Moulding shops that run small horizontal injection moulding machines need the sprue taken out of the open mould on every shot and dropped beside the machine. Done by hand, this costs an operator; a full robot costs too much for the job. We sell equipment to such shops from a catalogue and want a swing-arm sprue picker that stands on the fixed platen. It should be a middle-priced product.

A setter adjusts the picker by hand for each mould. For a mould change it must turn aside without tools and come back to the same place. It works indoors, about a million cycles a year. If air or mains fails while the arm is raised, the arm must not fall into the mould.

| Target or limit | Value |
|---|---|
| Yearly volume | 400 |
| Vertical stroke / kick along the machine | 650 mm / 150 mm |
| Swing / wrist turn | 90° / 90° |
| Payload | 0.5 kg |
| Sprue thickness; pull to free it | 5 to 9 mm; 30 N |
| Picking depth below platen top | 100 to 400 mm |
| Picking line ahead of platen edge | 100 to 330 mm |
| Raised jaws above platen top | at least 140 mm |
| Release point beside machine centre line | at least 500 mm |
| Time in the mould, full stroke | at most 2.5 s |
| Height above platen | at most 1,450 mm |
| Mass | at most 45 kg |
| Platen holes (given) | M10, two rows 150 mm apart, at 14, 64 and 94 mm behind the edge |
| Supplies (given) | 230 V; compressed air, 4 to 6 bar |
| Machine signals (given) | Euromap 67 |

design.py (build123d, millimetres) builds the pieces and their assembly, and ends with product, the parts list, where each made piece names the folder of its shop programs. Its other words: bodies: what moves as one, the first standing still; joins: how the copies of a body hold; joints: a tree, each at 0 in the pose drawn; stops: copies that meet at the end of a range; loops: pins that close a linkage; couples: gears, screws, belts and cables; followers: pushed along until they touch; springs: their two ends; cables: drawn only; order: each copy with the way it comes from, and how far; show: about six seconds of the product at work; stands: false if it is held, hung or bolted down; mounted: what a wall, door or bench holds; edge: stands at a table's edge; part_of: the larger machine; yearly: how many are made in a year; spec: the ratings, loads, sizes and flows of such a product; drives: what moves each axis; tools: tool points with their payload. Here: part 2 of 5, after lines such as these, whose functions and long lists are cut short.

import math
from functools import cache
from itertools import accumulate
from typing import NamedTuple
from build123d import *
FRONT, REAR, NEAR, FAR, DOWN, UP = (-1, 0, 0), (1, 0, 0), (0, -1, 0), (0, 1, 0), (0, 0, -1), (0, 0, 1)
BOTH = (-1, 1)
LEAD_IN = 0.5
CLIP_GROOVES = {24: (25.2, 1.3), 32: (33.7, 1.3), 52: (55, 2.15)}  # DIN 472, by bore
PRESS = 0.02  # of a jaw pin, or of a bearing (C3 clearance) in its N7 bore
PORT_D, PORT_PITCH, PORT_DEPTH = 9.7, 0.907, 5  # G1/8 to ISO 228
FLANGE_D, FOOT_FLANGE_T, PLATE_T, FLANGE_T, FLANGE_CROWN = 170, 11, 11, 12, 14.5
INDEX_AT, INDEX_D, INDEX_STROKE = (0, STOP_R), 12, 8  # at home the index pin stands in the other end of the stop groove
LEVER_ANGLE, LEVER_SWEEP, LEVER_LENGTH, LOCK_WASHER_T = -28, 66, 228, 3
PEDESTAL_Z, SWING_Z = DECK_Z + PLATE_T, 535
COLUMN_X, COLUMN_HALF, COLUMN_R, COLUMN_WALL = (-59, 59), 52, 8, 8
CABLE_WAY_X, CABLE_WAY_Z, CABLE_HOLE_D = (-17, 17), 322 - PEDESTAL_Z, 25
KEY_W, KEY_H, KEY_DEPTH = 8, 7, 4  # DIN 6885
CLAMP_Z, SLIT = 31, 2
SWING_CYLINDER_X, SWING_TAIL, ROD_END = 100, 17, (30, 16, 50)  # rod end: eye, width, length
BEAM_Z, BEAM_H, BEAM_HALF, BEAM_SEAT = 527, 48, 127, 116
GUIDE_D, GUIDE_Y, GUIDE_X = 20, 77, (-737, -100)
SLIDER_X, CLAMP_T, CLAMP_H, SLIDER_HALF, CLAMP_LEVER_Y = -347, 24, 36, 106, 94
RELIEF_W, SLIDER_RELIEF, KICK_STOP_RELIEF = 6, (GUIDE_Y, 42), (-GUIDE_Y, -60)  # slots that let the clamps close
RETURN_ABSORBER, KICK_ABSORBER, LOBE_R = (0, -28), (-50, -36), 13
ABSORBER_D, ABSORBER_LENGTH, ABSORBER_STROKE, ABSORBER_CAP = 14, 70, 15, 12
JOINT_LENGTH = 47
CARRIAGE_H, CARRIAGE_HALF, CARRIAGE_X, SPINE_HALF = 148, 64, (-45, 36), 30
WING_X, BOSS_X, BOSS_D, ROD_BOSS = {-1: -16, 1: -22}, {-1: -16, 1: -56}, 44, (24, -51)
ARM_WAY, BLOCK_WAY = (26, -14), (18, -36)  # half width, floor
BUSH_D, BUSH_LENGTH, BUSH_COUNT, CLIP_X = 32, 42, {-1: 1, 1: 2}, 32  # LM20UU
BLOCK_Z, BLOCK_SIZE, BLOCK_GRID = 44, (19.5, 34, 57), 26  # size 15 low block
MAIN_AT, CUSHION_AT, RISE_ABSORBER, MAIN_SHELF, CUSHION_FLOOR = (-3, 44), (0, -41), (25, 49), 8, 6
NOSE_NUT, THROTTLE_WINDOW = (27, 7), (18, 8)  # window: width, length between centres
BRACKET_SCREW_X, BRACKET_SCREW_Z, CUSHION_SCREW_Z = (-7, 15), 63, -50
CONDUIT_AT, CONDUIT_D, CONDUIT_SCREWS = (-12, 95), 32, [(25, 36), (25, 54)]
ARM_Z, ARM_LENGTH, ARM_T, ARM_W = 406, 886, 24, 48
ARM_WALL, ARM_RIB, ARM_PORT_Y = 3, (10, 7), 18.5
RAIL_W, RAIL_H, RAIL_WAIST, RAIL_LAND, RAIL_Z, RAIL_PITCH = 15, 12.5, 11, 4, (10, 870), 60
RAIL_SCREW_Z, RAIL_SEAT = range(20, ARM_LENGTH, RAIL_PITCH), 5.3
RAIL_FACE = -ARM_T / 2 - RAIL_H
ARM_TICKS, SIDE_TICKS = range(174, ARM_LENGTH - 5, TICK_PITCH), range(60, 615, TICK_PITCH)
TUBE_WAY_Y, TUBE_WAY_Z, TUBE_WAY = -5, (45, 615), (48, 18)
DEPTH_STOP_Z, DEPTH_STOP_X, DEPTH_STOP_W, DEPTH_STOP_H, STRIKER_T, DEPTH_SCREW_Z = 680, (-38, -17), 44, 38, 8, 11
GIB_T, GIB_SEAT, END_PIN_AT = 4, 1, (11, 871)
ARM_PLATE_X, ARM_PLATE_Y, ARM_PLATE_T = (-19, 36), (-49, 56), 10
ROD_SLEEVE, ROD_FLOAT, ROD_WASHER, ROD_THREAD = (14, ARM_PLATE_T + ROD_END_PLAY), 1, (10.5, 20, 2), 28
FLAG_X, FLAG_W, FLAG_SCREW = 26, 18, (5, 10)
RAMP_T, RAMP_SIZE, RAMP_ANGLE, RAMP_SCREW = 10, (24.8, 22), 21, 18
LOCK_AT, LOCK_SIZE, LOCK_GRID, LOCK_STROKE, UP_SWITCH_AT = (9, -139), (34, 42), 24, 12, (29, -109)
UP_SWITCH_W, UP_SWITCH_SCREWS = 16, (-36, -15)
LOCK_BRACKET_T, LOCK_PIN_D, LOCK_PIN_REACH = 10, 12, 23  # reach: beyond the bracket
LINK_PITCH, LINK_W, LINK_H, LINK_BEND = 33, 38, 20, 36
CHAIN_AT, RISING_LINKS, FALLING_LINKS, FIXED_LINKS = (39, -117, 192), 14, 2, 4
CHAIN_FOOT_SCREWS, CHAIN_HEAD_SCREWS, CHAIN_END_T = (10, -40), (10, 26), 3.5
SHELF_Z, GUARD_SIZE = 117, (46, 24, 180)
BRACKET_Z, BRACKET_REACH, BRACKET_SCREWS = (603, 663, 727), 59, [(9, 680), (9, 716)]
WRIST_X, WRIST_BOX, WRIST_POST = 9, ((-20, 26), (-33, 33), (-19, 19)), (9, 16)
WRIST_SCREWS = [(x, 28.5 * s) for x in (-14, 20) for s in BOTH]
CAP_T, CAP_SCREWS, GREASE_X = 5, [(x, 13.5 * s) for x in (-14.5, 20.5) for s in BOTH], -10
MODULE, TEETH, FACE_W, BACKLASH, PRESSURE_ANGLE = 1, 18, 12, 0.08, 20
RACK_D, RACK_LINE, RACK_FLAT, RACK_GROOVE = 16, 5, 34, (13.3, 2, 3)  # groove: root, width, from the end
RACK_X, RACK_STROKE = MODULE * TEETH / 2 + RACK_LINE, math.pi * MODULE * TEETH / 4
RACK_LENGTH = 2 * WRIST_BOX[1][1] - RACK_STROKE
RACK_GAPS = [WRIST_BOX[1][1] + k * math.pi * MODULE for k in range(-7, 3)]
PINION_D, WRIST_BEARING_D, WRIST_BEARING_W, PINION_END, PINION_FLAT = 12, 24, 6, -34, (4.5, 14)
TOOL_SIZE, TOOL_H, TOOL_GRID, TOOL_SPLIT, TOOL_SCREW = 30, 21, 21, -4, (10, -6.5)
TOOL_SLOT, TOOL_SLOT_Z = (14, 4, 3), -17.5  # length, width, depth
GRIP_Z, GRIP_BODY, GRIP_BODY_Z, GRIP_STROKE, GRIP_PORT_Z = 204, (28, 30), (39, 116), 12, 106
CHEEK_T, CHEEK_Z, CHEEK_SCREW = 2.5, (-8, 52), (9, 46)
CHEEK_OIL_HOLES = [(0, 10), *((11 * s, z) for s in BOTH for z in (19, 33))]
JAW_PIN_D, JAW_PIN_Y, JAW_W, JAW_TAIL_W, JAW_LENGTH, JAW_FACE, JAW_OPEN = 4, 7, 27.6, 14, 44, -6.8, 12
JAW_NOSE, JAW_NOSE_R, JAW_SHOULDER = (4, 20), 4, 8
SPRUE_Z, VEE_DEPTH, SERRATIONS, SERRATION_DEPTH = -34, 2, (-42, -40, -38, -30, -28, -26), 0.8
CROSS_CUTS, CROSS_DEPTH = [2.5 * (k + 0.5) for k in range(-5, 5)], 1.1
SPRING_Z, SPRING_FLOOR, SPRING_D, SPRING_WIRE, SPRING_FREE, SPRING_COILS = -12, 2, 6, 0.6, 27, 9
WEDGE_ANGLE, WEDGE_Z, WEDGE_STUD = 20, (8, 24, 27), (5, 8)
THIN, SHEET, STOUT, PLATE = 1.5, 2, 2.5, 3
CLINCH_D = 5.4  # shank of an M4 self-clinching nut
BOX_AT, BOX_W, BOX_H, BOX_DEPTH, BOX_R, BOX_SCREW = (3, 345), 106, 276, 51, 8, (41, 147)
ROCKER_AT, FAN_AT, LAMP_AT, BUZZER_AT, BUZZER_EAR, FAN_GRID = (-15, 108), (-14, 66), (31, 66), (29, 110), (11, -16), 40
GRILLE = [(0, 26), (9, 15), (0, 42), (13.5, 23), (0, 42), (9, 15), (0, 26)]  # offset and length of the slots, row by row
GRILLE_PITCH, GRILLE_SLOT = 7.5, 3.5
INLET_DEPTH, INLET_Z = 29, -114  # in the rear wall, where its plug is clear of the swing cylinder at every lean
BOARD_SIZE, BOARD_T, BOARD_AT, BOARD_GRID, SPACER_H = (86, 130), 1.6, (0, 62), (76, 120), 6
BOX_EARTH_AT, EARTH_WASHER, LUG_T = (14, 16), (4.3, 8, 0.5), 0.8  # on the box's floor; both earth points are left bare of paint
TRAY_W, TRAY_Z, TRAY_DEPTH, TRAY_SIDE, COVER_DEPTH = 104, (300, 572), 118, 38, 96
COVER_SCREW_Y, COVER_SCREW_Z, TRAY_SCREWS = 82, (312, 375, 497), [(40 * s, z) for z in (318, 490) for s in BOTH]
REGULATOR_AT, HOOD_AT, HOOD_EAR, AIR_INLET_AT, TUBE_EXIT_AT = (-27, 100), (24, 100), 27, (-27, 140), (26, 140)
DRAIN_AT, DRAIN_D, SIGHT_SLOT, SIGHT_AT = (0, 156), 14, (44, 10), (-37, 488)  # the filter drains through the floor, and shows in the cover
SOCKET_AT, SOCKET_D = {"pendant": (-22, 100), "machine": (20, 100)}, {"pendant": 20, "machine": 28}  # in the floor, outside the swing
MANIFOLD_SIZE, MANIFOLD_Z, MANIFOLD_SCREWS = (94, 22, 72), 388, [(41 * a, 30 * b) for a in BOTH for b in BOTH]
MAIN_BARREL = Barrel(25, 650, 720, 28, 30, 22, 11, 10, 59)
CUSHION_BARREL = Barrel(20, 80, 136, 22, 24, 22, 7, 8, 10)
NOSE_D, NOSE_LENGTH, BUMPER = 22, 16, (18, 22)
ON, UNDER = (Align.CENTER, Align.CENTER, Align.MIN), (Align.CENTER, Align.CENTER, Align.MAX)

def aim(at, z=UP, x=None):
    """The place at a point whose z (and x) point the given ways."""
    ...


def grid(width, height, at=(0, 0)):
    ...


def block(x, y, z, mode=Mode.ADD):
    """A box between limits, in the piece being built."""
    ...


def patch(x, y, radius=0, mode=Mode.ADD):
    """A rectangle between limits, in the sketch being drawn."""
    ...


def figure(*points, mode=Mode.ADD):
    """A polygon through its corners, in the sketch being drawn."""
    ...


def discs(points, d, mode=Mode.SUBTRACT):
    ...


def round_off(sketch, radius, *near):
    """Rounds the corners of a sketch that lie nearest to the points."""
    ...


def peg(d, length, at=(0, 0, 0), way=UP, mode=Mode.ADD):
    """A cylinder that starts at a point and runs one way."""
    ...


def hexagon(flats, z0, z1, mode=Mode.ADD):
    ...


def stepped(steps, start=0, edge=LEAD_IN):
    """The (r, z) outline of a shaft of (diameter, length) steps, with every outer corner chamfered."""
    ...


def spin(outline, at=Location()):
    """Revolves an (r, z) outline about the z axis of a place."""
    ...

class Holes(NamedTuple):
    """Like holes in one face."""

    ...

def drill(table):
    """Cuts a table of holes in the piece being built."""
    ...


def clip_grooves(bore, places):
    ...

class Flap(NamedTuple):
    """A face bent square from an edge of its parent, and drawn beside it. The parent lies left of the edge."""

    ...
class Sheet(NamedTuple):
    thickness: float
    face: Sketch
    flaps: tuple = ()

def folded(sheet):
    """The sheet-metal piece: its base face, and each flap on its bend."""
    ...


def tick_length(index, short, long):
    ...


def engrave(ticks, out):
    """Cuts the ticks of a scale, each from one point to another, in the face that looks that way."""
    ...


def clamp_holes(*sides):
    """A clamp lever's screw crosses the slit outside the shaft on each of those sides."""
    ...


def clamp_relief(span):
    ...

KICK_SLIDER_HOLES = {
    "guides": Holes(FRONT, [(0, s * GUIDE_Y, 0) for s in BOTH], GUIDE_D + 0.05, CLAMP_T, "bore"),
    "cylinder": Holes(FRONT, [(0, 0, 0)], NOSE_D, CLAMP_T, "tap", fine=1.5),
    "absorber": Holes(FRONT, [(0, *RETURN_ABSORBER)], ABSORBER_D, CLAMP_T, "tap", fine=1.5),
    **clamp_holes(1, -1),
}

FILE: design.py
def make_kick_slider():
    """Carries the kick cylinder, and is clamped anywhere along both shafts."""
    with BuildPart() as slider:
        with BuildSketch(Plane.YZ) as outline:
            RectangleRounded(2 * SLIDER_HALF, CLAMP_H, 4)
            discs([RETURN_ABSORBER], 2 * LOBE_R, Mode.ADD)
            patch((-LOBE_R, LOBE_R), (RETURN_ABSORBER[1], 0))
            round_off(outline, 9, *((s * LOBE_R, -CLAMP_H / 2) for s in BOTH))
            for s in BOTH:
                clamp_relief([s * y for y in SLIDER_RELIEF])
        extrude(amount=CLAMP_T)
        drill(KICK_SLIDER_HOLES)
        for s in BOTH:
            block((0, CLAMP_T), (s * GUIDE_Y, s * BEAM_SEAT), (-SLIT / 2, SLIT / 2), Mode.SUBTRACT)
    return slider.part


KICK_STOP_HOLES = {
    "guide": Holes(FRONT, [(0, -GUIDE_Y, 0)], GUIDE_D + 0.05, CLAMP_T, "bore"),
    "absorber": Holes(FRONT, [(0, *KICK_ABSORBER)], ABSORBER_D, CLAMP_T, "tap", fine=1.5),
    **clamp_holes(-1),
}


def make_kick_stop():
    """Clamped on the near shaft; its end runs along the side member, which keeps it from turning."""
    y, z = KICK_ABSORBER
    with BuildPart() as stop:
        with BuildSketch(Plane.YZ) as outline:
            end, top = 0.3 - BEAM_SEAT, CLAMP_H / 2
            corners = [(y - LOBE_R, -top), (y - LOBE_R, z - LOBE_R), (y + LOBE_R, z - LOBE_R), (y + LOBE_R, -top), (top - GUIDE_Y, top)]
            figure((end, top), (end, -top), *corners)
            round_off(outline, 9, *corners)
            clamp_relief(KICK_STOP_RELIEF)
        extrude(amount=CLAMP_T)
        drill(KICK_STOP_HOLES)
        block((0, CLAMP_T), (-GUIDE_Y, -BEAM_SEAT), (-SLIT / 2, SLIT / 2), Mode.SUBTRACT)
    return stop.part


# ---------------------------------------------------------------- Carriage

MAIN_Z = MAIN_SHELF - CARRIAGE_H / 2
CUSHION_Z = CUSHION_FLOOR + CUSHION_BARREL.length - CARRIAGE_H / 2
CUSHION_PORTS = [CUSHION_Z - CUSHION_BARREL.port, CUSHION_Z - CUSHION_BARREL.length + CUSHION_BARREL.port]
CUSHION_WINDOWS, WINDOW_FLOOR = [(z, z - math.copysign(THROTTLE_WINDOW[1], z)) for z in CUSHION_PORTS], WING_X[-1] + 12
BUSH_CLIPS = [aim((CLIP_X, s * GUIDE_Y, 0), REAR) for s in BOTH]
CARRIAGE_HOLES = {
    **{
        f"{name} bushings": Holes(REAR, [(CARRIAGE_X[1], s * GUIDE_Y, 0)], BUSH_D, CARRIAGE_X[1] - CLIP_X + BUSH_COUNT[s] * BUSH_LENGTH, "bore", True)
        for name, s in (("near", -1), ("far", 1))
    },
    **{f"{name} guide": Holes(FRONT, [(BOSS_X[s], s * GUIDE_Y, 0)], GUIDE_D + 4, 8) for name, s in (("near", -1), ("far", 1))},
    "block screws": Holes(FRONT, [(CARRIAGE_X[0], *p) for s in BOTH for p in grid(BLOCK_GRID, BLOCK_GRID, (0, s * BLOCK_Z))], 4.5, BLOCK_WAY[1] - CARRIAGE_X[0], seat=(8, 4)),
    "kick rod": Holes(FRONT, [(ROD_BOSS[1], 0, 0)], 8, BLOCK_WAY[1] - ROD_BOSS[1], "tap"),
    "main throttle": Holes(FRONT, [(WING_X[1], MAIN_AT[1], MAIN_Z + MAIN_BARREL.port)], THROTTLE_WINDOW[0], 10, "flat", True),
    "main cylinder": Holes(UP, [(*MAIN_AT, CARRIAGE_H / 2)], MAIN_BARREL.cap_d + 0.5, CARRIAGE_H - MAIN_SHELF, "flat", True),
    "cushion cylinder": Holes(UP, [(*CUSHION_AT, CARRIAGE_H / 2)], CUSHION_BARREL.cap_d + 0.5, CARRIAGE_H - CUSHION_FLOOR, "flat", True),
    "conduit bracket": Holes(UP, [(*p, CARRIAGE_H / 2) for p in CONDUIT_SCREWS], 5, 11, "tap", True),
    "main nose": Holes(DOWN, [(*MAIN_AT, -CARRIAGE_H / 2)], NOSE_D + 0.5, MAIN_SHELF),  # the port is turned to its window before the nut is drawn up
    "absorber": Holes(DOWN, [(*RISE_ABSORBER, -CARRIAGE_H / 2)], ABSORBER_D, 54, "tap", True, 1.5),
    "chain foot": Holes(NEAR, [(x, -CARRIAGE_HALF, BRACKET_SCREW_Z) for x in BRACKET_SCREW_X], 5, 9, "tap", True),
    "lock bracket": Holes(NEAR, [(x, -CARRIAGE_HALF, -BRACKET_SCREW_Z) for x in BRACKET_SCREW_X], 5, 9.5, "tap", True),
    "cushion screw": Holes(NEAR, [(CUSHION_AT[0], -CARRIAGE_HALF, CUSHION_SCREW_Z)], 5, 12, "tap"),
}


def make_carriage():
    """Open at the rear, so that the chain and its bracket pass through with the arm."""
    height, rear = (-CARRIAGE_H / 2, CARRIAGE_H / 2), CARRIAGE_X[1]
    with BuildPart() as carriage:
        with BuildSketch(Plane.YZ.offset(rear)) as outline:
            RectangleRounded(2 * CARRIAGE_HALF, CARRIAGE_H, 4)
            SlotCenterToCenter(2 * GUIDE_Y, BOSS_D)
            round_off(outline, 10.5, *grid(2 * CARRIAGE_HALF, BOSS_D))
        extrude(amount=CARRIAGE_X[0] - rear)
        for s in BOTH:
            block((CARRIAGE_X[0], WING_X[s]), (s * SPINE_HALF, s * BEAM_SEAT), height, Mode.SUBTRACT)
        peg(BOSS_D, WING_X[1] - BOSS_X[1], (WING_X[1], GUIDE_Y, 0), FRONT)
        peg(ROD_BOSS[0], CARRIAGE_X[0] - ROD_BOSS[1], (CARRIAGE_X[0], 0, 0), FRONT)
        for half, floor in (ARM_WAY, BLOCK_WAY):
            block((floor, rear), (-half, half), height, Mode.SUBTRACT)
        with BuildSketch(Plane.YZ.offset(WINDOW_FLOOR)), Locations(*((CUSHION_AT[1], sum(span) / 2) for span in CUSHION_WINDOWS)):
            SlotCenterToCenter(*THROTTLE_WINDOW[::-1], rotation=90)
        extrude(amount=WING_X[-1] - WINDOW_FLOOR, mode=Mode.SUBTRACT)
        drill(CARRIAGE_HOLES)
        clip_grooves(BUSH_D, BUSH_CLIPS)
    return carriage.part


def conduit_bracket_sheet():
    x, y = CONDUIT_AT
    with BuildSketch() as face:
        figure((CARRIAGE_X[1], 28), (CARRIAGE_X[1], y + 25), (x - 25, y + 25), (x - 25, CARRIAGE_HALF), (15, CARRIAGE_HALF), (15, 28))
        fillet(face.vertices(), 6)
        discs([CONDUIT_AT], CONDUIT_D + 0.5)
        discs(CONDUIT_SCREWS, 5.5)
    return Sheet(PLATE, face.sketch)


def make_conduit_bracket():
    return folded(conduit_bracket_sheet())


LOCK_BRACKET_HOLES = {
    "carriage screws": Holes(UP, [(x, -BRACKET_SCREW_Z, LOCK_BRACKET_T) for x in BRACKET_SCREW_X], 5.5, LOCK_BRACKET_T, seat=(9.5, 6)),
    "pin": Holes(UP, [(*LOCK_AT, LOCK_BRACKET_T)], LOCK_PIN_D + 0.2, LOCK_BRACKET_T),
    "lock screws": Holes(UP, [(*p, LOCK_BRACKET_T) for p in grid(LOCK_GRID, LOCK_GRID, LOCK_AT)], 4, LOCK_BRACKET_T, "tap"),
    "switch screws": Holes(UP, [(UP_SWITCH_AT[0] + x, UP_SWITCH_AT[1], LOCK_BRACKET_T) for x in UP_SWITCH_SCREWS], 4, LOCK_BRACKET_T, "tap"),
}


def lock_bracket_sheet():
    top, bottom, notch = 8 - BRACKET_SCREW_Z, LOCK_AT[1] - 19, UP_SWITCH_AT[0] - UP_SWITCH_W / 2 - 0.5
    with BuildSketch() as face:
        figure((-16, top), (-16, bottom), (28, bottom), (28, -120), (notch, -120), (notch, -98), (10, -98), (28, -74), (28, top))
        fillet(face.vertices(), 2)
    return Sheet(LOCK_BRACKET_T, face.sketch)


def make_lock_bracket():
    """When the arm lands on the lock's pin, the pin bears in this plate and spares its cylinder."""
    with BuildPart() as bracket:
        add(folded(lock_bracket_sheet()))
        drill(LOCK_BRACKET_HOLES)
    return bracket.part


GUARD_Y = CHAIN_AT[1] - LINK_H / 2


def chain_foot_sheet():
    """An upright on the carriage's side, a shelf for the guard, and a gusset under the shelf."""
    left, right, top, bottom = CHAIN_AT[0] - GUARD_SIZE[0] / 2 - 3, CHAIN_AT[0] + GUARD_SIZE[0] / 2 + 3, SHELF_Z - 2 * STOUT, BRACKET_SCREW_Z - 15
    rim = top - GUARD_Y - CARRIAGE_HALF
    with BuildSketch() as upright:
        figure((-18, bottom), (28, bottom), (right, bottom + 36), (right, top), (left, top), (left, top - 3), (-18, top - 3))
        round_off(upright, 28, (-18, top))
        round_off(upright, 5, (-18, bottom), (28, bottom), (right, bottom + 36))
        discs([(x, BRACKET_SCREW_Z) for x in BRACKET_SCREW_X], 5.5)
    with BuildSketch() as shelf:
        patch((left, right), (top, rim))
        patch((CHAIN_AT[0] - 16, CHAIN_AT[0] + 16), (rim - 28, rim - 8), 4, Mode.SUBTRACT)
    with BuildSketch() as gusset:
        figure((left, top + 3), (left, rim), (left - 10, rim), (left - 34, top + 12), (left - 34, top + 3))
    side = Flap((left, rim), (left, top + 3), 1, STOUT, gusset.sketch)
    return Sheet(STOUT, upright.sketch, (Flap((right, top), (left, top), 1, STOUT, shelf.sketch, (side,)),))


def make_chain_foot():
    return folded(chain_foot_sheet())


GUARD_SCREW_Z = CHAIN_AT[2] + CHAIN_FOOT_SCREWS[1] - SHELF_Z


def side_flaps(half, low, high, radius, right, left=None):
    """Flaps bent down from both upright edges of a face; the left one mirrors the right unless it is given."""
    return Flap((half, low), (half, high), -1, radius, right), Flap((-half, high), (-half, low), -1, radius, (left or right).mirror(Plane.YZ))


def chain_guard_sheet():
    width, depth, height = GUARD_SIZE
    half, leg = width / 2 - 2 * SHEET, depth - 2 * SHEET
    with BuildSketch() as face:
        patch((-half, half), (0, height))
        discs([(s * CHAIN_FOOT_SCREWS[0], GUARD_SCREW_Z) for s in (-1, 0, 1)], 4.5)
        with Locations((0, 56), (0, 67)):
            SlotOverall(26, 6, mode=Mode.SUBTRACT)
    with BuildSketch() as side:
        figure((half, 0), (half + leg, 0), (half + leg, height - 22), (half + leg - 8, height), (half, height))
    return Sheet(SHEET, face.sketch, side_flaps(half, 0, height, SHEET, side.sketch))


def make_chain_guard():
    return folded(chain_guard_sheet())


# ---------------------------------------------------------------- Arm


def link_angles(rolled=0):
    """The lean of each chain link once the arm has gone down by so many double pitches."""
    bend = [LINK_BEND * (k + 0.5) for k in range(180 // LINK_BEND)]
    return [0] * (RISING_LINKS - rolled) + bend + [180] * (FALLING_LINKS + rolled)


CHAIN_PINS = list(accumulate((Vector(0, 0, LINK_PITCH).rotate(Axis.X, -a) for a in link_angles()), initial=Vector(CHAIN_AT)))
CHAIN_HEAD_Z = CHAIN_PINS[-1].Z + BEAM_Z - ARM_Z
ARM_HOLES = {
    "rail screws": Holes(FRONT, [(-ARM_T / 2, 0, z) for z in RAIL_SCREW_Z], 4, ARM_RIB[1], "tap"),
    "bracket screws": Holes(REAR, [(ARM_T / 2, *p) for p in BRACKET_SCREWS], 4, ARM_WALL + 1, "tap"),
    "end pin": Holes(FRONT, [(-ARM_T / 2, *END_PIN_AT)], 4 - PRESS, ARM_T, "ream"),
    "plate screws": Holes(DOWN, [(0, s * ARM_PORT_Y, 0) for s in BOTH], 6, 18, "tap", True),
}
ARM_SCALE = [((-9, -ARM_W / 2, z), (tick_length(i, 4, 9), -ARM_W / 2, z)) for i, z in enumerate(ARM_TICKS)]


def arm_section():
    """A hollow section with a rib for the rail's screws and two screw ports."""
    with BuildSketch() as void:
        patch((ARM_WALL - ARM_T / 2, ARM_T / 2 - ARM_WALL - 1), (ARM_WALL - ARM_W / 2, ARM_W / 2 - ARM_WALL))
        patch((-ARM_T / 2, ARM_RIB[1] - ARM_T / 2), (-ARM_RIB[0] / 2, ARM_RIB[0] / 2), mode=Mode.SUBTRACT)
        with Locations(*((0, s * (ARM_PORT_Y + 5)) for s in BOTH)):
            SlotCenterToCenter(10, 10, rotation=90, mode=Mode.SUBTRACT)
    with BuildSketch() as section:
        RectangleRounded(ARM_T, ARM_W, 1.5)
        add(void.sketch, mode=Mode.SUBTRACT)
        discs([(0, s * ARM_PORT_Y) for s in BOTH], 5)
    return section.sketch


def make_arm():
    with BuildPart() as arm:
        extrude(arm_section(), ARM_LENGTH, dir=UP)
        with BuildSketch(Plane.YZ.offset(ARM_T / 2)), Locations(*((TUBE_WAY_Y, z) for z in TUBE_WAY_Z)):
            SlotOverall(*TUBE_WAY, rotation=90)
        extrude(amount=-ARM_WALL - 1, mode=Mode.SUBTRACT)
        drill(ARM_HOLES)
        engrave(ARM_SCALE, NEAR)
    return arm.part


ARM_PLATE_HOLES = {
    "arm screws": Holes(DOWN, [(0, s * ARM_PORT_Y, 0) for s in BOTH], 6.6, ARM_PLATE_T),
    "wrist screws": Holes(UP, [(WRIST_X + x, y, ARM_PLATE_T) for x, y in WRIST_SCREWS], 4.5, ARM_PLATE_T),
    "main rod": Holes(UP, [(*MAIN_AT, ARM_PLATE_T)], ROD_SLEEVE[0] + 2 * ROD_FLOAT, ARM_PLATE_T),
    "ramp screw": Holes(UP, [(LOCK_AT[0], ARM_PLATE_Y[0] + RAMP_SCREW, ARM_PLATE_T)], 4, ARM_PLATE_T, "tap"),
    "flag screws": Holes(UP, [(FLAG_X + s * FLAG_SCREW[0], ARM_PLATE_Y[0] + FLAG_SCREW[1], ARM_PLATE_T) for s in BOTH], 3, ARM_PLATE_T, "tap"),
}


def arm_plate_sheet():
    with BuildSketch() as face:
        patch(ARM_PLATE_X, ARM_PLATE_Y, 4)
    return Sheet(ARM_PLATE_T, face.sketch)


def make_arm_plate():
    """Joins arm, main rod and wrist; the lock's pin stands under its near edge."""
    with BuildPart() as plate:
        add(folded(arm_plate_sheet()))
        drill(ARM_PLATE_HOLES)
    return plate.part


ROD_SLEEVE_OUTLINE = stepped([ROD_SLEEVE], edge=0.3)
ROD_SLEEVE_HOLES = {"rod": Holes(DOWN, [(0, 0, 0)], MAIN_BARREL.rod_d + 0.2, ROD_SLEEVE[1])}


def make_rod_sleeve():
    """The rod's nuts and washers clamp the sleeve, not the plate, so the rod floats and only the rail guides the arm."""
    with BuildPart() as sleeve:
        spin(ROD_SLEEVE_OUTLINE)
        drill(ROD_SLEEVE_HOLES)
    return sleeve.part


LOCK_RAMP_HOLES = {"screw": Holes(FAR, [(RAMP_SCREW, RAMP_SIZE[1], RAMP_T / 2)], 4.5, RAMP_SIZE[1])}


def lock_ramp_sheet():
    length, height = RAMP_SIZE
    with BuildSketch() as face:
        figure((0, 0), (length, 0), (length, height), (height * math.tan(math.radians(RAMP_ANGLE)), height))
    return Sheet(RAMP_T, face.sketch)


def make_lock_ramp():
    """Pushes the lock's pin aside as the arm rises; its back lies against the arm."""
    with BuildPart() as ramp:
        add(folded(lock_ramp_sheet()))
        drill(LOCK_RAMP_HOLES)
    return ramp.part


def flag_sheet():
    half = FLAG_W / 2
    with BuildSketch() as foot:
        patch((-half, half), (2 * SHEET, FLAG_SCREW[1] + 5))
        discs([(s * FLAG_SCREW[0], FLAG_SCREW[1]) for s in BOTH], 3.4)
    with BuildSketch() as vane:
        patch((-half, half), (2 * SHEET - 16, 2 * SHEET))
    return Sheet(SHEET, foot.sketch, (Flap((-half, 2 * SHEET), (half, 2 * SHEET), 1, SHEET, vane.sketch),))


def make_flag():
    return folded(flag_sheet())  # read by the arm-up switch


CHAIN_STUDS = [(CHAIN_AT[0] + s * CHAIN_HEAD_SCREWS[0], CHAIN_HEAD_Z - CHAIN_HEAD_SCREWS[1] - BRACKET_Z[0]) for s in BOTH]


def chain_bracket_sheet():
    _, knee, top = (z - BRACKET_Z[0] for z in BRACKET_Z)
    edge, bend_y = ARM_T / 2 + 2 * STOUT, 2 * STOUT - ARM_W / 2
    with BuildSketch() as face:
        relief = (edge, knee + 4), (edge + 1, knee + 4), (edge + 1, knee + 1.5), (edge - 4.5, knee + 1.5)
        figure((edge - 4.5, 0), (edge, 0), (BRACKET_REACH, knee), (BRACKET_REACH, top), (edge, top), *relief)
        discs(CHAIN_STUDS, 4)
        patch((24, 45), (95, 100), 2, Mode.SUBTRACT)
        patch((40, 45), (95, 117), 2, Mode.SUBTRACT)
    with BuildSketch() as flange:
        patch((edge - 36, edge), (knee + 4, top))
        discs([(edge + bend_y - y, z - BRACKET_Z[0]) for y, z in BRACKET_SCREWS], 4.5)
    return Sheet(STOUT, face.sketch, (Flap((edge, top), (edge, knee + 4), -1, STOUT, flange.sketch),))


def make_chain_bracket():
    return folded(chain_bracket_sheet())


T_SLOT, T_NECK = ((RAIL_FACE - GIB_T - 0.5, RAIL_FACE + RAIL_LAND), RAIL_W + 0.2), RAIL_WAIST + 0.4
DEPTH_STOP_HOLES = {"screws": Holes(FRONT, [(DEPTH_STOP_X[0], 0, s * DEPTH_SCREW_Z) for s in BOTH], 6, T_SLOT[0][0] - DEPTH_STOP_X[0], "tap")}


def make_depth_stop():
    """Hooks behind the rail's head; two screws press the gib on the rail, and the striker lands on the cushion."""
    half, height, (x, y) = DEPTH_STOP_W / 2, (-DEPTH_STOP_H / 2, DEPTH_STOP_H / 2), CUSHION_AT
    with BuildPart() as stop:
        block(DEPTH_STOP_X, (-half, half), height)
        with BuildSketch() as striker:
            front, back = DEPTH_STOP_X[0] - 5, DEPTH_STOP_X[1]
            corners = [(front, half), (front, -half), (back, y - 11), (x + 11, y - 11), (x + 11, y + 11), (back, y + 11)]
            figure((back, half), *corners)
            round_off(striker, 7, *corners)
        extrude(amount=STRIKER_T / 2, both=True)
        block(T_SLOT[0], (-T_SLOT[1] / 2, T_SLOT[1] / 2), height, Mode.SUBTRACT)
        block((T_SLOT[0][0], back), (-T_NECK / 2, T_NECK / 2), height, Mode.SUBTRACT)
        drill(DEPTH_STOP_HOLES)
    return stop.part


GIB_HOLES = {"seats": Holes(UP, [(0, s * DEPTH_SCREW_Z, GIB_T) for s in BOTH], 6.2, GIB_SEAT, "flat", True)}


def gib_sheet():
    with BuildSketch() as face:
        RectangleRounded(RAIL_W - 0.2, DEPTH_STOP_H, 1)
    return Sheet(GIB_T, face.sketch)


def make_gib():
    """Bridges the rail's counterbores; the tips of the depth stop's screws sit in it."""
    with BuildPart() as gib:
        add(folded(gib_sheet()))
        drill(GIB_HOLES)
    return gib.part


# ---------------------------------------------------------------- Wrist and gripper

WRIST_HALF, WRIST_TOP = WRIST_BOX[1][1], WRIST_BOX[2][1]
CAP_SEAL = (19.6, 1.2)
WRIST_CLIP_Z = WRIST_TOP - 3
WRIST_CLIPS = [aim((0, 0, out[2] * WRIST_CLIP_Z), out) for out in (DOWN, UP)]
WRIST_HOUSING_HOLES = {
    "both bearings": Holes(UP, [(0, 0, WRIST_TOP)], WRIST_BEARING_D - PRESS, 2 * WRIST_TOP, "bore"),
    "plate screws": Holes(UP, [(*p, WRIST_TOP + WRIST_POST[1]) for p in WRIST_SCREWS], 4, 10, "tap", True),
    "lower lead-in": Holes(DOWN, [(0, 0, -WRIST_TOP)], WRIST_BEARING_D - PRESS, LEAD_IN, "sink", sink=WRIST_BEARING_D + 2 * LEAD_IN),
    "rack": Holes(NEAR, [(RACK_X, -WRIST_HALF, 0)], RACK_D, 2 * WRIST_HALF, "ream"),
    **{f"{name} seal": Holes(out, [(RACK_X, out[1] * WRIST_HALF, 0)], *CAP_SEAL, "flat", True) for name, out in (("near", NEAR), ("far", FAR))},
    **{f"{name} lead-in": Holes(out, [(RACK_X, out[1] * (WRIST_HALF - CAP_SEAL[1]), 0)], RACK_D, LEAD_IN, "sink", sink=RACK_D + 0.8) for name, out in (("near", NEAR), ("far", FAR))},
    **{f"{name} grease way": Holes(out, [(GREASE_X, out[1] * WRIST_HALF, 0)], 3, WRIST_HALF - 2) for name, out in (("near", NEAR), ("far", FAR))},
    **{f"{name} cap screws": Holes(out, [(x, out[1] * WRIST_HALF, z) for x, z in CAP_SCREWS], 4, 9, "tap", True) for name, out in (("near", NEAR), ("far", FAR))},
}


def make_wrist_housing():
    with BuildPart() as housing:
        block(*WRIST_BOX)
        for s in BOTH:
            block(WRIST_BOX[0], (s * WRIST_HALF, s * (WRIST_HALF - WRIST_POST[0])), (WRIST_TOP, WRIST_TOP + WRIST_POST[1]))
        drill(WRIST_HOUSING_HOLES)
        clip_grooves(WRIST_BEARING_D, WRIST_CLIPS)
    return housing.part


WRIST_CAP_HOLES = {
    "screws": Holes(UP, [(*p, CAP_T) for p in CAP_SCREWS], 4.5, CAP_T),
    "port": Holes(UP, [(RACK_X, 0, CAP_T)], 5, CAP_T, "tap"),
    "grease screw": Holes(UP, [(GREASE_X, 0, CAP_T)], 5, CAP_T, "tap"),
}


def make_wrist_cap():
    """Shuts the rack's bore, and is its stop."""
    with BuildPart() as cap:
        block(WRIST_BOX[0], WRIST_BOX[2], (0, CAP_T))
        drill(WRIST_CAP_HOLES)
    return cap.part


PINION_SHOULDER = WRIST_CLIP_Z - WRIST_BEARING_W
PINION_NECK, PINION_SEAT = (15, PINION_SHOULDER - FACE_W / 2), (PINION_D + 0.01, WRIST_BEARING_W)
PINION_OUTLINE = stepped(
    [(PINION_D - 0.02, -WRIST_CLIP_Z - PINION_END), PINION_SEAT, PINION_NECK, (MODULE * (TEETH + 2), FACE_W), PINION_NECK, PINION_SEAT],
    PINION_END,
)


def make_pinion():
    pitch_r, alpha = MODULE * TEETH / 2, math.radians(PRESSURE_ANGLE)
    base_r = pitch_r * math.cos(alpha)

    def flank(r, side):
        """A point on the involute flank of a gap that lies about +x."""
        roll = math.acos(min(base_r / r, 1))
        angle = (math.pi * MODULE / 2 + BACKLASH) / (2 * pitch_r) + math.tan(roll) - roll - math.tan(alpha) + alpha
        return r * math.cos(angle), side * r * math.sin(angle)

    root_r, out_r = pitch_r - 1.25 * MODULE, pitch_r + 1.2 * MODULE
    with BuildSketch() as gap:
        with BuildLine():
            for s in BOTH:
                ThreePointArc(flank(base_r, s), flank((base_r + out_r) / 2, s), flank(out_r, s))
            Polyline(flank(base_r, -1), flank(root_r, -1), flank(root_r, 1), flank(base_r, 1))
            Line(flank(out_r, -1), flank(out_r, 1))
        make_face()
    with BuildPart() as pinion:
        spin(PINION_OUTLINE)
        with BuildSketch(), PolarLocations(0, TEETH, 180 / TEETH):
            add(gap.sketch)
        extrude(amount=FACE_W / 2, both=True, mode=Mode.SUBTRACT)
        block((-PINION_D, -PINION_FLAT[0]), (-PINION_D, PINION_D), (PINION_END, PINION_END + PINION_FLAT[1]), Mode.SUBTRACT)
    return pinion.part


RACK_OUTLINE = stepped([(RACK_D - 0.06, RACK_LENGTH)])
RACK_GROOVES = [RACK_GROOVE[2], RACK_LENGTH - RACK_GROOVE[2] - RACK_GROOVE[1]]


def make_rack_piston():
    slope, root, tip = math.tan(math.radians(PRESSURE_ANGLE)), RACK_LINE - 1.25 * MODULE, RACK_LINE + MODULE
    half_gap = (math.pi * MODULE / 2 + BACKLASH) / 2
    with BuildPart() as piston:
        spin(RACK_OUTLINE)
        for z in RACK_GROOVES:
            peg(2 * RACK_D, RACK_GROOVE[1], (0, 0, z), mode=Mode.SUBTRACT)
            peg(*RACK_GROOVE[:2], (0, 0, z))
        with BuildSketch(Plane.XZ):
            patch((-RACK_D, -tip), ((RACK_LENGTH - RACK_FLAT) / 2, (RACK_LENGTH + RACK_FLAT) / 2))
            for z in RACK_GAPS:
                figure(*((-r, z + s * (half_gap + (r - RACK_LINE) * slope)) for s in BOTH for r in (root, tip)[::s]))
        extrude(amount=RACK_D, both=True, mode=Mode.SUBTRACT)
    return piston.part


TOOL_SEAT = TOOL_H - 3.5
TOOL_BLOCK_HOLES = {
    "pinion": Holes(UP, [(0, 0, 0)], PINION_D, PINION_FLAT[1], "bore", True),
    "gripper screws": Holes(UP, [(*p, 0) for p in grid(TOOL_GRID, TOOL_GRID)], 3.4, TOOL_H, seat=(6, TOOL_SEAT)),
    "clamp screws": Holes(FRONT, [(TOOL_SPLIT, s * TOOL_SCREW[0], TOOL_SCREW[1]) for s in BOTH], 4, 8, "tap", True),
}


def make_tool_block():
    with BuildPart() as tool:
        Box(TOOL_SIZE, TOOL_SIZE, TOOL_H, align=UNDER)
        block((-TOOL_SIZE, TOOL_SPLIT), (-TOOL_SIZE, TOOL_SIZE), (-PINION_FLAT[1], 0), Mode.SUBTRACT)
        for s in BOTH:
            with BuildSketch(Plane.XZ.offset(s * TOOL_SIZE / 2)), Locations((0, TOOL_SLOT_Z)):
                SlotOverall(*TOOL_SLOT[:2])
            extrude(amount=-s * TOOL_SLOT[2], mode=Mode.SUBTRACT)
        drill(TOOL_BLOCK_HOLES)
    return tool.part


TOOL_CLAMP_T = TOOL_SIZE / 2 - PINION_FLAT[0]
TOOL_CLAMP_HOLES = {"screws": Holes(UP, [(s * TOOL_SCREW[0], 0, TOOL_CLAMP_T) for s in BOTH], 4.5, TOOL_CLAMP_T, seat=(7.5, 5.5))}


def make_tool_clamp():
    """Bears on the pinion's flat, half a millimetre clear of the tool block."""
    with BuildPart() as clamp:
        Box(TOOL_SIZE, 11, TOOL_CLAMP_T, align=ON)
        drill(TOOL_CLAMP_HOLES)
    return clamp.part


CHEEK_HOLES = {
    "jaw pins": Holes(UP, [(s * JAW_PIN_Y, 0, CHEEK_T) for s in BOTH], JAW_PIN_D - PRESS, CHEEK_T, "ream", sink=JAW_PIN_D + 0.6),
    "screws": Holes(UP, [(s * CHEEK_SCREW[0], CHEEK_SCREW[1], CHEEK_T) for s in BOTH], 3.4, CHEEK_T),
    "oil holes": Holes(UP, [(*p, CHEEK_T) for p in CHEEK_OIL_HOLES], 2.5, CHEEK_T),
}


def cheek_sheet():
    with BuildSketch() as face:
        patch((-GRIP_BODY[1] / 2, GRIP_BODY[1] / 2), CHEEK_Z)
        fillet(face.vertices().group_by(Axis.Y)[0], 10)
        fillet(face.vertices().group_by(Axis.Y)[-1], 2)
    return Sheet(CHEEK_T, face.sketch)


def make_cheek():
    with BuildPart() as cheek:
        add(folded(cheek_sheet()))
        drill(CHEEK_HOLES)
    return cheek.part


JAW_RELIEF = -5
JAW_HOLES = {
    "pin": Holes(REAR, [(JAW_W / 2, 0, 0)], JAW_PIN_D + 0.05, JAW_W, "ream"),
    "spring": Holes(NEAR, [(0, JAW_RELIEF, SPRING_Z)], SPRING_D + 2, SPRING_FLOOR - JAW_RELIEF, "flat", True),
}


def make_jaw():
    """About its pin, with the nose that the wedge pushes above, and toward -y a toothed face with a vee for the sprue."""
    (y, z), r = JAW_NOSE, JAW_NOSE_R
    with BuildPart() as jaw:
        with BuildSketch(Plane.YZ) as outline:
            bends = [(5, -16), (5, 2), (y + r, 12), (y - r + 1, JAW_SHOULDER), (JAW_RELIEF, 3), (JAW_RELIEF, -20)]
            figure((JAW_FACE, -24), (JAW_FACE, -JAW_LENGTH), (3, -JAW_LENGTH), *bends[:3], (y + r, z), (y - r, z), *bends[3:])
            round_off(outline, 5, *bends)
            discs([JAW_NOSE], 2 * r, Mode.ADD)
        extrude(amount=JAW_W / 2, both=True)
        for s in BOTH:
            block((s * JAW_TAIL_W / 2, s * JAW_W), (-JAW_W, JAW_W), (JAW_SHOULDER, JAW_LENGTH), Mode.SUBTRACT)
        with BuildSketch(Plane.YZ):
            with Locations(*((JAW_FACE, at) for at in SERRATIONS)):
                RegularPolygon(SERRATION_DEPTH, 4)
            with Locations((JAW_FACE, SPRUE_Z)):
                RegularPolygon(VEE_DEPTH, 4)
        extrude(amount=JAW_W, both=True, mode=Mode.SUBTRACT)
        with BuildSketch(), Locations(*((x, JAW_FACE) for x in CROSS_CUTS)):
            RegularPolygon(CROSS_DEPTH, 4)
        extrude(amount=-JAW_LENGTH, mode=Mode.SUBTRACT)
        drill(JAW_HOLES)
    return jaw.part


def wedge_radius(z):
    """The cone touches both noses when the jaws are shut."""
    angle = math.radians(WEDGE_ANGLE)
    return JAW_PIN_Y + JAW_NOSE[0] - JAW_NOSE_R / math.cos(angle) + (z - JAW_NOSE[1]) * math.tan(angle)


WEDGE_RELIEF = (3.8, 1.5)
WEDGE_OUTLINE = [*((wedge_radius(min(z, WEDGE_Z[1])), z) for z in WEDGE_Z), (WEDGE_STUD[0] / 2, WEDGE_Z[2]), *stepped([WEDGE_STUD], WEDGE_Z[2])[2:]]


def make_wedge():
    with BuildPart() as wedge:
        spin(WEDGE_OUTLINE)
        peg(2 * WEDGE_STUD[0], WEDGE_RELIEF[1], (0, 0, WEDGE_Z[2]), mode=Mode.SUBTRACT)
        peg(*WEDGE_RELIEF, (0, 0, WEDGE_Z[2]))
    return wedge.part


SPRING_FITTED = 2 * (JAW_PIN_Y + SPRING_FLOOR)


def make_jaw_spring():
    return make_ring(SPRING_D - 2 * SPRING_WIRE, SPRING_D, SPRING_FITTED)


# ---------------------------------------------------------------- Control box and valve box

ROCKER_HOLE, INLET_HOLE = (22, 28), (27, 31)
BUZZER_SCREWS = [(BUZZER_AT[0] + s * BUZZER_EAR[0], BUZZER_AT[1] + s * BUZZER_EAR[1]) for s in BOTH]


def control_box_sheet():
    """A pan with round upright edges, screwed to the pedestal by a lip above and below."""
    half, top = BOX_W / 2 - BOX_R, BOX_H / 2 - 2 * THIN
    wall, roof, inside = BOX_DEPTH - BOX_R, top + BOX_DEPTH - 4 * THIN, BOX_W / 2 - THIN - 0.4
    with BuildSketch() as face:
        Rectangle(2 * half, 2 * top)
        with Locations(ROCKER_AT):
            Rectangle(*ROCKER_HOLE, mode=Mode.SUBTRACT)
        for row, (offset, length) in enumerate(GRILLE, -(len(GRILLE) // 2)):
            with Locations(*{(FAN_AT[0] + s * offset, FAN_AT[1] + row * GRILLE_PITCH) for s in BOTH}):
                SlotOverall(length, GRILLE_SLOT, mode=Mode.SUBTRACT)
        discs(grid(FAN_GRID, FAN_GRID, FAN_AT) + BUZZER_SCREWS, 3.4)
        discs([BUZZER_AT], 7)
        discs([LAMP_AT], 16.3)
    with BuildSketch() as front_wall:
        patch((half, half + wall), (-top - THIN, top + THIN))
        for s in BOTH:  # corner reliefs
            patch((half, half + 1), (s * top, s * BOX_H), mode=Mode.SUBTRACT)
    with BuildSketch() as rear_wall:
        add(front_wall.sketch)
        with Locations((half + INLET_DEPTH - BOX_R, INLET_Z)):
            Rectangle(*INLET_HOLE, rotation=90, mode=Mode.SUBTRACT)
        with Locations((half + INLET_DEPTH - BOX_R, 20)), GridLocations(1, GRILLE_PITCH, 1, 6):  # the fan's air inlet
            SlotOverall(26, GRILLE_SLOT, mode=Mode.SUBTRACT)
    with BuildSketch() as end:
        figure(*((s * x, y) for s in BOTH for x, y in ((half, top), (half, top + 3), (inside, top + 8), (inside, roof))[::s]))
    with BuildSketch() as floor:
        add(end.sketch)
        discs([(-BOX_EARTH_AT[0], top + BOX_DEPTH - 2 * THIN - BOX_EARTH_AT[1])], 4)
    with BuildSketch() as lip:
        patch((-inside, inside), (roof, roof + 15))
        fillet(lip.vertices().group_by(Axis.Y)[-1], 4)
        discs([(s * BOX_SCREW[0], roof + BOX_SCREW[1] - BOX_H / 2 - THIN) for s in BOTH], 5.5)
    ends = tuple(
        Flap((s * half, s * top), (-s * half, s * top), -1, THIN, turn * wall.sketch, (Flap((s * inside, s * roof), (-s * inside, s * roof), 1, THIN, turn * lip.sketch),))
        for s, turn, wall in ((1, Rot(0, 0, 0), end), (-1, Rot(0, 0, 180), floor))
    )
    return Sheet(THIN, face.sketch, side_flaps(half, -top, top, BOX_R - THIN, rear_wall.sketch, front_wall.sketch) + ends)


def make_control_box():
    return folded(control_box_sheet())

def make_control_board():
    with BuildPart() as board:
        with BuildSketch():
            Rectangle(*BOARD_SIZE)
            discs(grid(*BOARD_GRID), 3.2)
        extrude(amount=BOARD_T)
    return board.part


TRAY_H = TRAY_Z[1] - TRAY_Z[0]
COVER_HOLES = {
    f"{name} cover screws": Holes(out, [(out[0] * TRAY_W / 2, z - TRAY_Z[0], COLUMN_HALF + SHEET - COVER_SCREW_Y) for z in COVER_SCREW_Z], CLINCH_D, SHEET)
    for name, out in (("front", FRONT), ("rear", REAR))
}
VALVE_TRAY_HOLES = {
    "tray screws": Holes(UP, [(x, z - TRAY_Z[0], SHEET) for x, z in TRAY_SCREWS], 5.5, SHEET),
    "manifold screws": Holes(UP, [(x, MANIFOLD_Z + z - TRAY_Z[0], SHEET) for x, z in MANIFOLD_SCREWS], 4.5, SHEET),
}


def valve_tray_sheet():
    """The back of the valve box, with its roof, its floor and two lips for the cover."""
    half, low, high, bend_y = TRAY_W / 2 - 2 * SHEET, 2 * SHEET, TRAY_H - 2 * SHEET, COLUMN_HALF + 2 * SHEET

    def shelf(edge, way, holes):
        with BuildSketch() as face:
            figure(*((s * x, edge + way * y) for s in BOTH for x, y in ((half, 0), (half, 2), (TRAY_W / 2, 6), (TRAY_W / 2, TRAY_DEPTH - 3 * SHEET))[::s]))
            for (x, y), d in holes:
                discs([(x, edge + way * (y - bend_y))], d)
        return Flap((way * half, edge), (-way * half, edge), -1, SHEET, face.sketch)

    with BuildSketch() as back:
        patch((-half, half), (low, high))
        discs([(x, CABLE_WAY_Z + PEDESTAL_Z - TRAY_Z[0]) for x in CABLE_WAY_X], CABLE_HOLE_D + 4)
    with BuildSketch() as lip:
        patch((half, half + TRAY_SIDE - 2 * SHEET), (low, high))
        discs([(half + COVER_SCREW_Y - bend_y, z - TRAY_Z[0]) for z in COVER_SCREW_Z], CLINCH_D)
    roof = shelf(high, 1, [(REGULATOR_AT, 30.5), (HOOD_AT, 30), *(((HOOD_AT[0], HOOD_AT[1] + s * HOOD_EAR), 4.5) for s in BOTH)])
    sockets = [(at, SOCKET_D[name] + 0.3) for name, at in SOCKET_AT.items()]
    floor = shelf(low, -1, [(AIR_INLET_AT, 20.5), (TUBE_EXIT_AT, CABLE_HOLE_D), (DRAIN_AT, DRAIN_D + 0.5), *sockets])
    return Sheet(SHEET, back.sketch, (*side_flaps(half, low, high, SHEET, lip.sketch), roof, floor))


def make_valve_tray():
    with BuildPart() as tray:
        add(folded(valve_tray_sheet()))
        drill(VALVE_TRAY_HOLES)
    return tray.part


GAUGE_DROP = 26


def valve_cover_sheet():
    half = TRAY_W / 2 - THIN
    with BuildSketch() as face:
        patch((-half, half), (0, TRAY_H))
        discs([(-REGULATOR_AT[0], TRAY_H - SHEET - GAUGE_DROP)], 32)  # shows the gauge
        with Locations((-SIGHT_AT[0], SIGHT_AT[1] - TRAY_Z[0])):
            SlotOverall(*SIGHT_SLOT, rotation=90, mode=Mode.SUBTRACT)
    with BuildSketch() as side:
        patch((half, half + COVER_DEPTH - 2 * THIN), (0, TRAY_H))
        fillet(side.vertices().group_by(Axis.X)[-1], 5)
        discs([(half + COLUMN_HALF + TRAY_DEPTH - THIN - COVER_SCREW_Y, z - TRAY_Z[0]) for z in COVER_SCREW_Z], 4.5)
    return Sheet(THIN, face.sketch, side_flaps(half, 0, TRAY_H, THIN, side.sketch))


def make_valve_cover():
    return folded(valve_cover_sheet())


# ---------------------------------------------------------------- Standard parts

CAP_HEADS = {3: (5.5, 2.5), 4: (7, 3), 5: (8.5, 4), 6: (10, 5), 8: (13, 6), 10: (16, 8), 12: (18, 10)}  # head, key
BUTTON_HEADS = {3: (5.7, 2), 4: (7.6, 2.5), 5: (9.5, 3)}
LOCK_NUTS = {4: (7, 3.2, 5), 12: (18, 10.8, 14.4)}  # flats, hexagon, height


def socket(key, top, depth):
    hexagon(key, top - depth, top, Mode.SUBTRACT)


@cache
def make_cap_screw(d, length):
    head, key = CAP_HEADS[d]
    with BuildPart() as screw:
        spin([(0.4 * d, -length), (d / 2, d / 10 - length), (d / 2, 0), (head / 2, 0), (head / 2, 0.9 * d), (0.45 * head, d)])
        socket(key, d, 0.55 * d)
    return screw.part


@cache
def make_button_screw(d, length):
    head, key = BUTTON_HEADS[d]
    with BuildPart() as screw:
        spin([(0.4 * d, -length), (d / 2, d / 10 - length), (d / 2, 0), (head / 2, 0), (head / 2, d / 10), (0.4 * head, 0.35 * d), (0.23 * head, 0.55 * d)])
        socket(key, 0.55 * d, d / 3)
    return screw.part


@cache
def make_sunk_screw(d, length):
    with BuildPart() as screw:
        spin([(0.4 * d, -length), (d / 2, d / 10 - length), (d / 2, -0.62 * d), (1.12 * d, 0)])
        socket(0.6 * d, 0, 0.44 * d)
    return screw.part


def make_set_screw(d, length):
    with BuildPart() as screw:
        spin(stepped([(d, length)], -length))
        socket(d / 2, 0, d / 2)
    return screw.part


@cache
def make_nut(d, flats, height):
    with BuildPart() as nut:
        spin(stepped([(1.2 * flats, height)], edge=min(0.12 * flats, 0.45 * height)))
        hexagon(flats, 0, height, Mode.INTERSECT)
        Hole(d / 2)
    return nut.part


@cache
def make_lock_nut(d):
    flats, low, height = LOCK_NUTS[d]
    with BuildPart() as nut:
        add(make_nut(d, flats, low))
        spin([(0.47 * flats, low), (0.4 * flats, height)])
        Hole(d / 2)
    return nut.part


@cache
def make_clinch_nut():
    with BuildPart() as nut:
        peg(7.9, 2)
        peg(CLINCH_D, 0.9, way=DOWN)
        Hole(2)
    return nut.part


@cache
def make_stud(d, length):
    with BuildPart() as stud:
        spin([(d / 2, 0), (d / 2, length - d / 10), (0.4 * d, length)])
    return stud.part


@cache
def make_ring(bore, outside, height, corner=0):
    """A washer, a bearing's ring or a bushing; corner: the chamfer at both ends of its bore."""
    with BuildPart() as ring:
        peg(outside, height)
        Hole(bore / 2)
        if corner:
            chamfer(ring.edges().filter_by(GeomType.CIRCLE).group_by(SortBy.RADIUS)[0], corner)
    return ring.part


@cache
def make_dowel(d, length):
    with BuildPart() as pin:
        spin(stepped([(d, length)], edge=d / 10))
    return pin.part


@cache
def make_o_ring(bore, cord):
    with BuildPart() as ring:
        Torus((bore + cord) / 2, cord / 2)
    return ring.part


def make_key(length):
    with BuildPart() as key:
        with BuildSketch():
            SlotOverall(length, KEY_W)
        extrude(amount=-KEY_H)
    return key.part


@cache
def make_circlip(bore):
    d, width = CLIP_GROOVES[bore]
    with BuildPart() as clip:
        with BuildSketch():
            Circle(d / 2)
            Circle(0.42 * bore, mode=Mode.SUBTRACT)
            patch((0, bore), (-bore / 8, bore / 8), mode=Mode.SUBTRACT)
        extrude(amount=round(0.93 * width, 1))
    return clip.part


def make_pivot_screw():
    """ISO 7379 shoulder screw, 12 x 16 with an M10 thread."""
    with BuildPart() as screw:
        spin(stepped([(10, 16), (11.96, ROD_END[1]), (18, 9)], -16, 0.4))
        socket(6, ROD_END[1] + 9, 5)
    return screw.part


def make_board_spacer():
    with BuildPart() as spacer:
        hexagon(5, 0, SPACER_H)
        peg(3, 6, way=DOWN)
        peg(3, SPACER_H - 1, (0, 0, 1), mode=Mode.SUBTRACT)
    return spacer.part


@cache
def make_grommet(wall):
    """A rubber bush for a cable way through a wall of that thickness."""
    with BuildPart() as grommet:
        spin(stepped([(CABLE_HOLE_D + 2, 1.5), (CABLE_HOLE_D, wall), (CABLE_HOLE_D + 3, 2)], -wall - 1.5, 0.3))
        Hole(CABLE_HOLE_D / 2 - 1.5)
    return grommet.part


@cache
def make_arm_grommet():
    """Lines a tube way in the arm's rear wall."""
    wall = ARM_WALL + 1
    with BuildPart() as grommet:
        for lip, low, height in ((2, -wall - 1, 1), (0, -wall, wall), (4, 0, 1.5)):
            with BuildSketch(Plane.XY.offset(low)):
                SlotOverall(*(size + lip for size in TUBE_WAY))
                SlotOverall(*(size - 2 for size in TUBE_WAY), mode=Mode.SUBTRACT)
            extrude(amount=height)
    return grommet.part


# ---------------------------------------------------------------- Bought units


def make_lock_screw():
    """The ratchet's wheel with its M16 x 50 stud."""
    with BuildPart() as screw:
        spin(stepped([(34, 2), (28, 10), (34, 2), (16, 50)], -14))
    return screw.part


def make_ratchet_lever():
    with BuildPart() as lever:
        Cylinder(21, 9.8)
        grip = stepped([(16, 5), (14, 2), (16, 78), (14, 2), (16, 5), (14, 2), (16, 6)], LEVER_LENGTH - 100, 0.8)
        spin([(4.5, 15), (4.5, 24), (6.5, 33), (6.5, LEVER_LENGTH - 112), *grip[1:]], aim((0, 0, 0), REAR))
        with BuildSketch(Plane.YZ.offset(LEVER_LENGTH - 14)), PolarLocations(8, 20, 9):  # knurl
            RegularPolygon(0.5, 4)
        extrude(amount=-80, mode=Mode.SUBTRACT)
        Hole(14.05)
    return lever.part


INDEX_LENGTH = FLANGE_T + PLATE_T - 1


def make_index():
    with BuildPart() as body:
        spin(stepped([(INDEX_D, INDEX_LENGTH), (13.5, 10)], -INDEX_LENGTH))
        hexagon(14, 0, 6)
        peg(10, INDEX_STROKE + 4, (0, 0, -4), mode=Mode.SUBTRACT)
        Hole(4)
    return body.part


def make_index_pin():
    """Pin, collar and pull knob, pushed down by the plunger's spring."""
    with BuildPart() as pin:
        spin(stepped([(7.94, INDEX_LENGTH + 2), (9.9, 4), (7.94, 10.5), (14, 7), (21, 8)], -INDEX_LENGTH - 6, 0.8))
    return pin.part


@cache
def make_clamp_lever():
    with BuildPart() as lever:
        spin([*stepped([(8, 32), (14, 7)], -32)[:-2], (7, 7), (9, 7), (9, 26), (7, 30)])
        with BuildSketch(Plane.YZ), Locations((0, 21)):
            RectangleRounded(14, 14, 3)
        with BuildSketch(Plane.YZ.offset(66)), Locations((0, 34)):
            RectangleRounded(11, 7, 3)
        loft()
        socket(3, 30, 3)
    return lever.part


def piston_length(size):
    return size.length - 2 * size.cap - size.stroke


def ports(size):
    """The front and rear port of a cylinder, on flats of its caps; x points to the rod's end."""
    return [aim((size.cap_d / 2 - 1, 0, -z), REAR, UP) for z in (size.port, size.length - size.port)]


def make_barrel(size, nose=(0, 0), tail=0):
    """Tube and caps below the front shoulder, with a nose above it and perhaps an eye at the tail."""
    steps = [(size.cap_d, size.cap), (size.tube_d, size.length - 2 * size.cap), (size.cap_d, size.cap)]
    with BuildPart() as barrel:
        spin(stepped(steps + [nose] * bool(nose[0]), -size.length))
        if tail:
            with BuildSketch(Plane.XZ):
                eye = (0, -size.length - tail)
                patch((-13, 13), (eye[1], -size.length))
                discs([eye], 26, Mode.ADD)
                discs([eye], 12.02)
            extrude(amount=ROD_END[1] / 2 - 0.1, both=True)
        peg(size.bore, size.length - 2 * size.cap, (0, 0, -size.cap), DOWN, Mode.SUBTRACT)
        peg(size.rod_d + 0.1, size.cap + nose[1], (0, 0, -size.cap), UP, Mode.SUBTRACT)
        with Locations(*ports(size)):
            Cylinder(9, 2, align=ON, mode=Mode.SUBTRACT)
            Cylinder(PORT_D / 2, PORT_DEPTH, align=UNDER, mode=Mode.SUBTRACT)
    return barrel.part


def make_rod(size, thread):
    """Piston and rod, retracted, with a thread (diameter, length) at the end."""
    steps = [(size.bore - 0.1, piston_length(size)), (size.rod_d, size.stroke + size.cap + size.rod_out - thread[1]), thread]
    with BuildPart() as rod:
        spin(list(dict.fromkeys(stepped(steps, size.cap - size.length))))
    return rod.part


def make_bumper():
    with BuildPart() as bumper:
        spin(stepped([(BUMPER[0], BUMPER[1] / 2), (BUMPER[0] - 1.5, BUMPER[1] / 2)]))
        peg(CUSHION_BARREL.rod_d, CUSHION_BARREL.rod_out + 1, mode=Mode.SUBTRACT)
    return bumper.part


def make_rod_end():
    eye, width, length = ROD_END
    with BuildPart() as housing:
        Cylinder(eye / 2, width - 4, rotation=(0, 90, 0))
        spin([(11, -length), (11, 7 - length), (9, 9 - length), (9, -18), (5, -12)])
        Sphere(11.15, mode=Mode.SUBTRACT)
        peg(12, 24, (0, 0, -length), mode=Mode.SUBTRACT)
    return housing.part


def make_rod_end_ball():
    with BuildPart() as ball:
        Sphere(11.1)
        Box(ROD_END[0], ROD_END[0], ROD_END[1], mode=Mode.INTERSECT)
        Hole(6.02)
    return ball.part


def make_floating_joint():
    with BuildPart() as joint:
        spin(stepped([(8, 13), (20, 26)], -13))
        hexagon(13, 26, JOINT_LENGTH)
        peg(8, 12, (0, 0, JOINT_LENGTH), DOWN, Mode.SUBTRACT)
    return joint.part


class Throttle(NamedTuple):
    """An elbow speed controller: a banjo on a needle screw."""

    hexagon: float
    d: float
    body: float
    height: float
    reach: float

    @property
    def mouth(self):
        return self.reach, 0, self.hexagon + self.body / 2


THROTTLE, LOW_THROTTLE = Throttle(11, 16, 18, 50, 26), Throttle(3, 14, 12, 32, 24)


@cache
def make_needle(size):
    top = size.hexagon + size.body
    with BuildPart() as needle:
        spin(stepped([(PORT_D, top + PORT_DEPTH - 0.6), (13, 2), (5, size.height - top - 6), (9, 4)], 0.6 - PORT_DEPTH))
        hexagon(13, 0, size.hexagon)
        hexagon(9, top + 4, top + 7)
    return needle.part
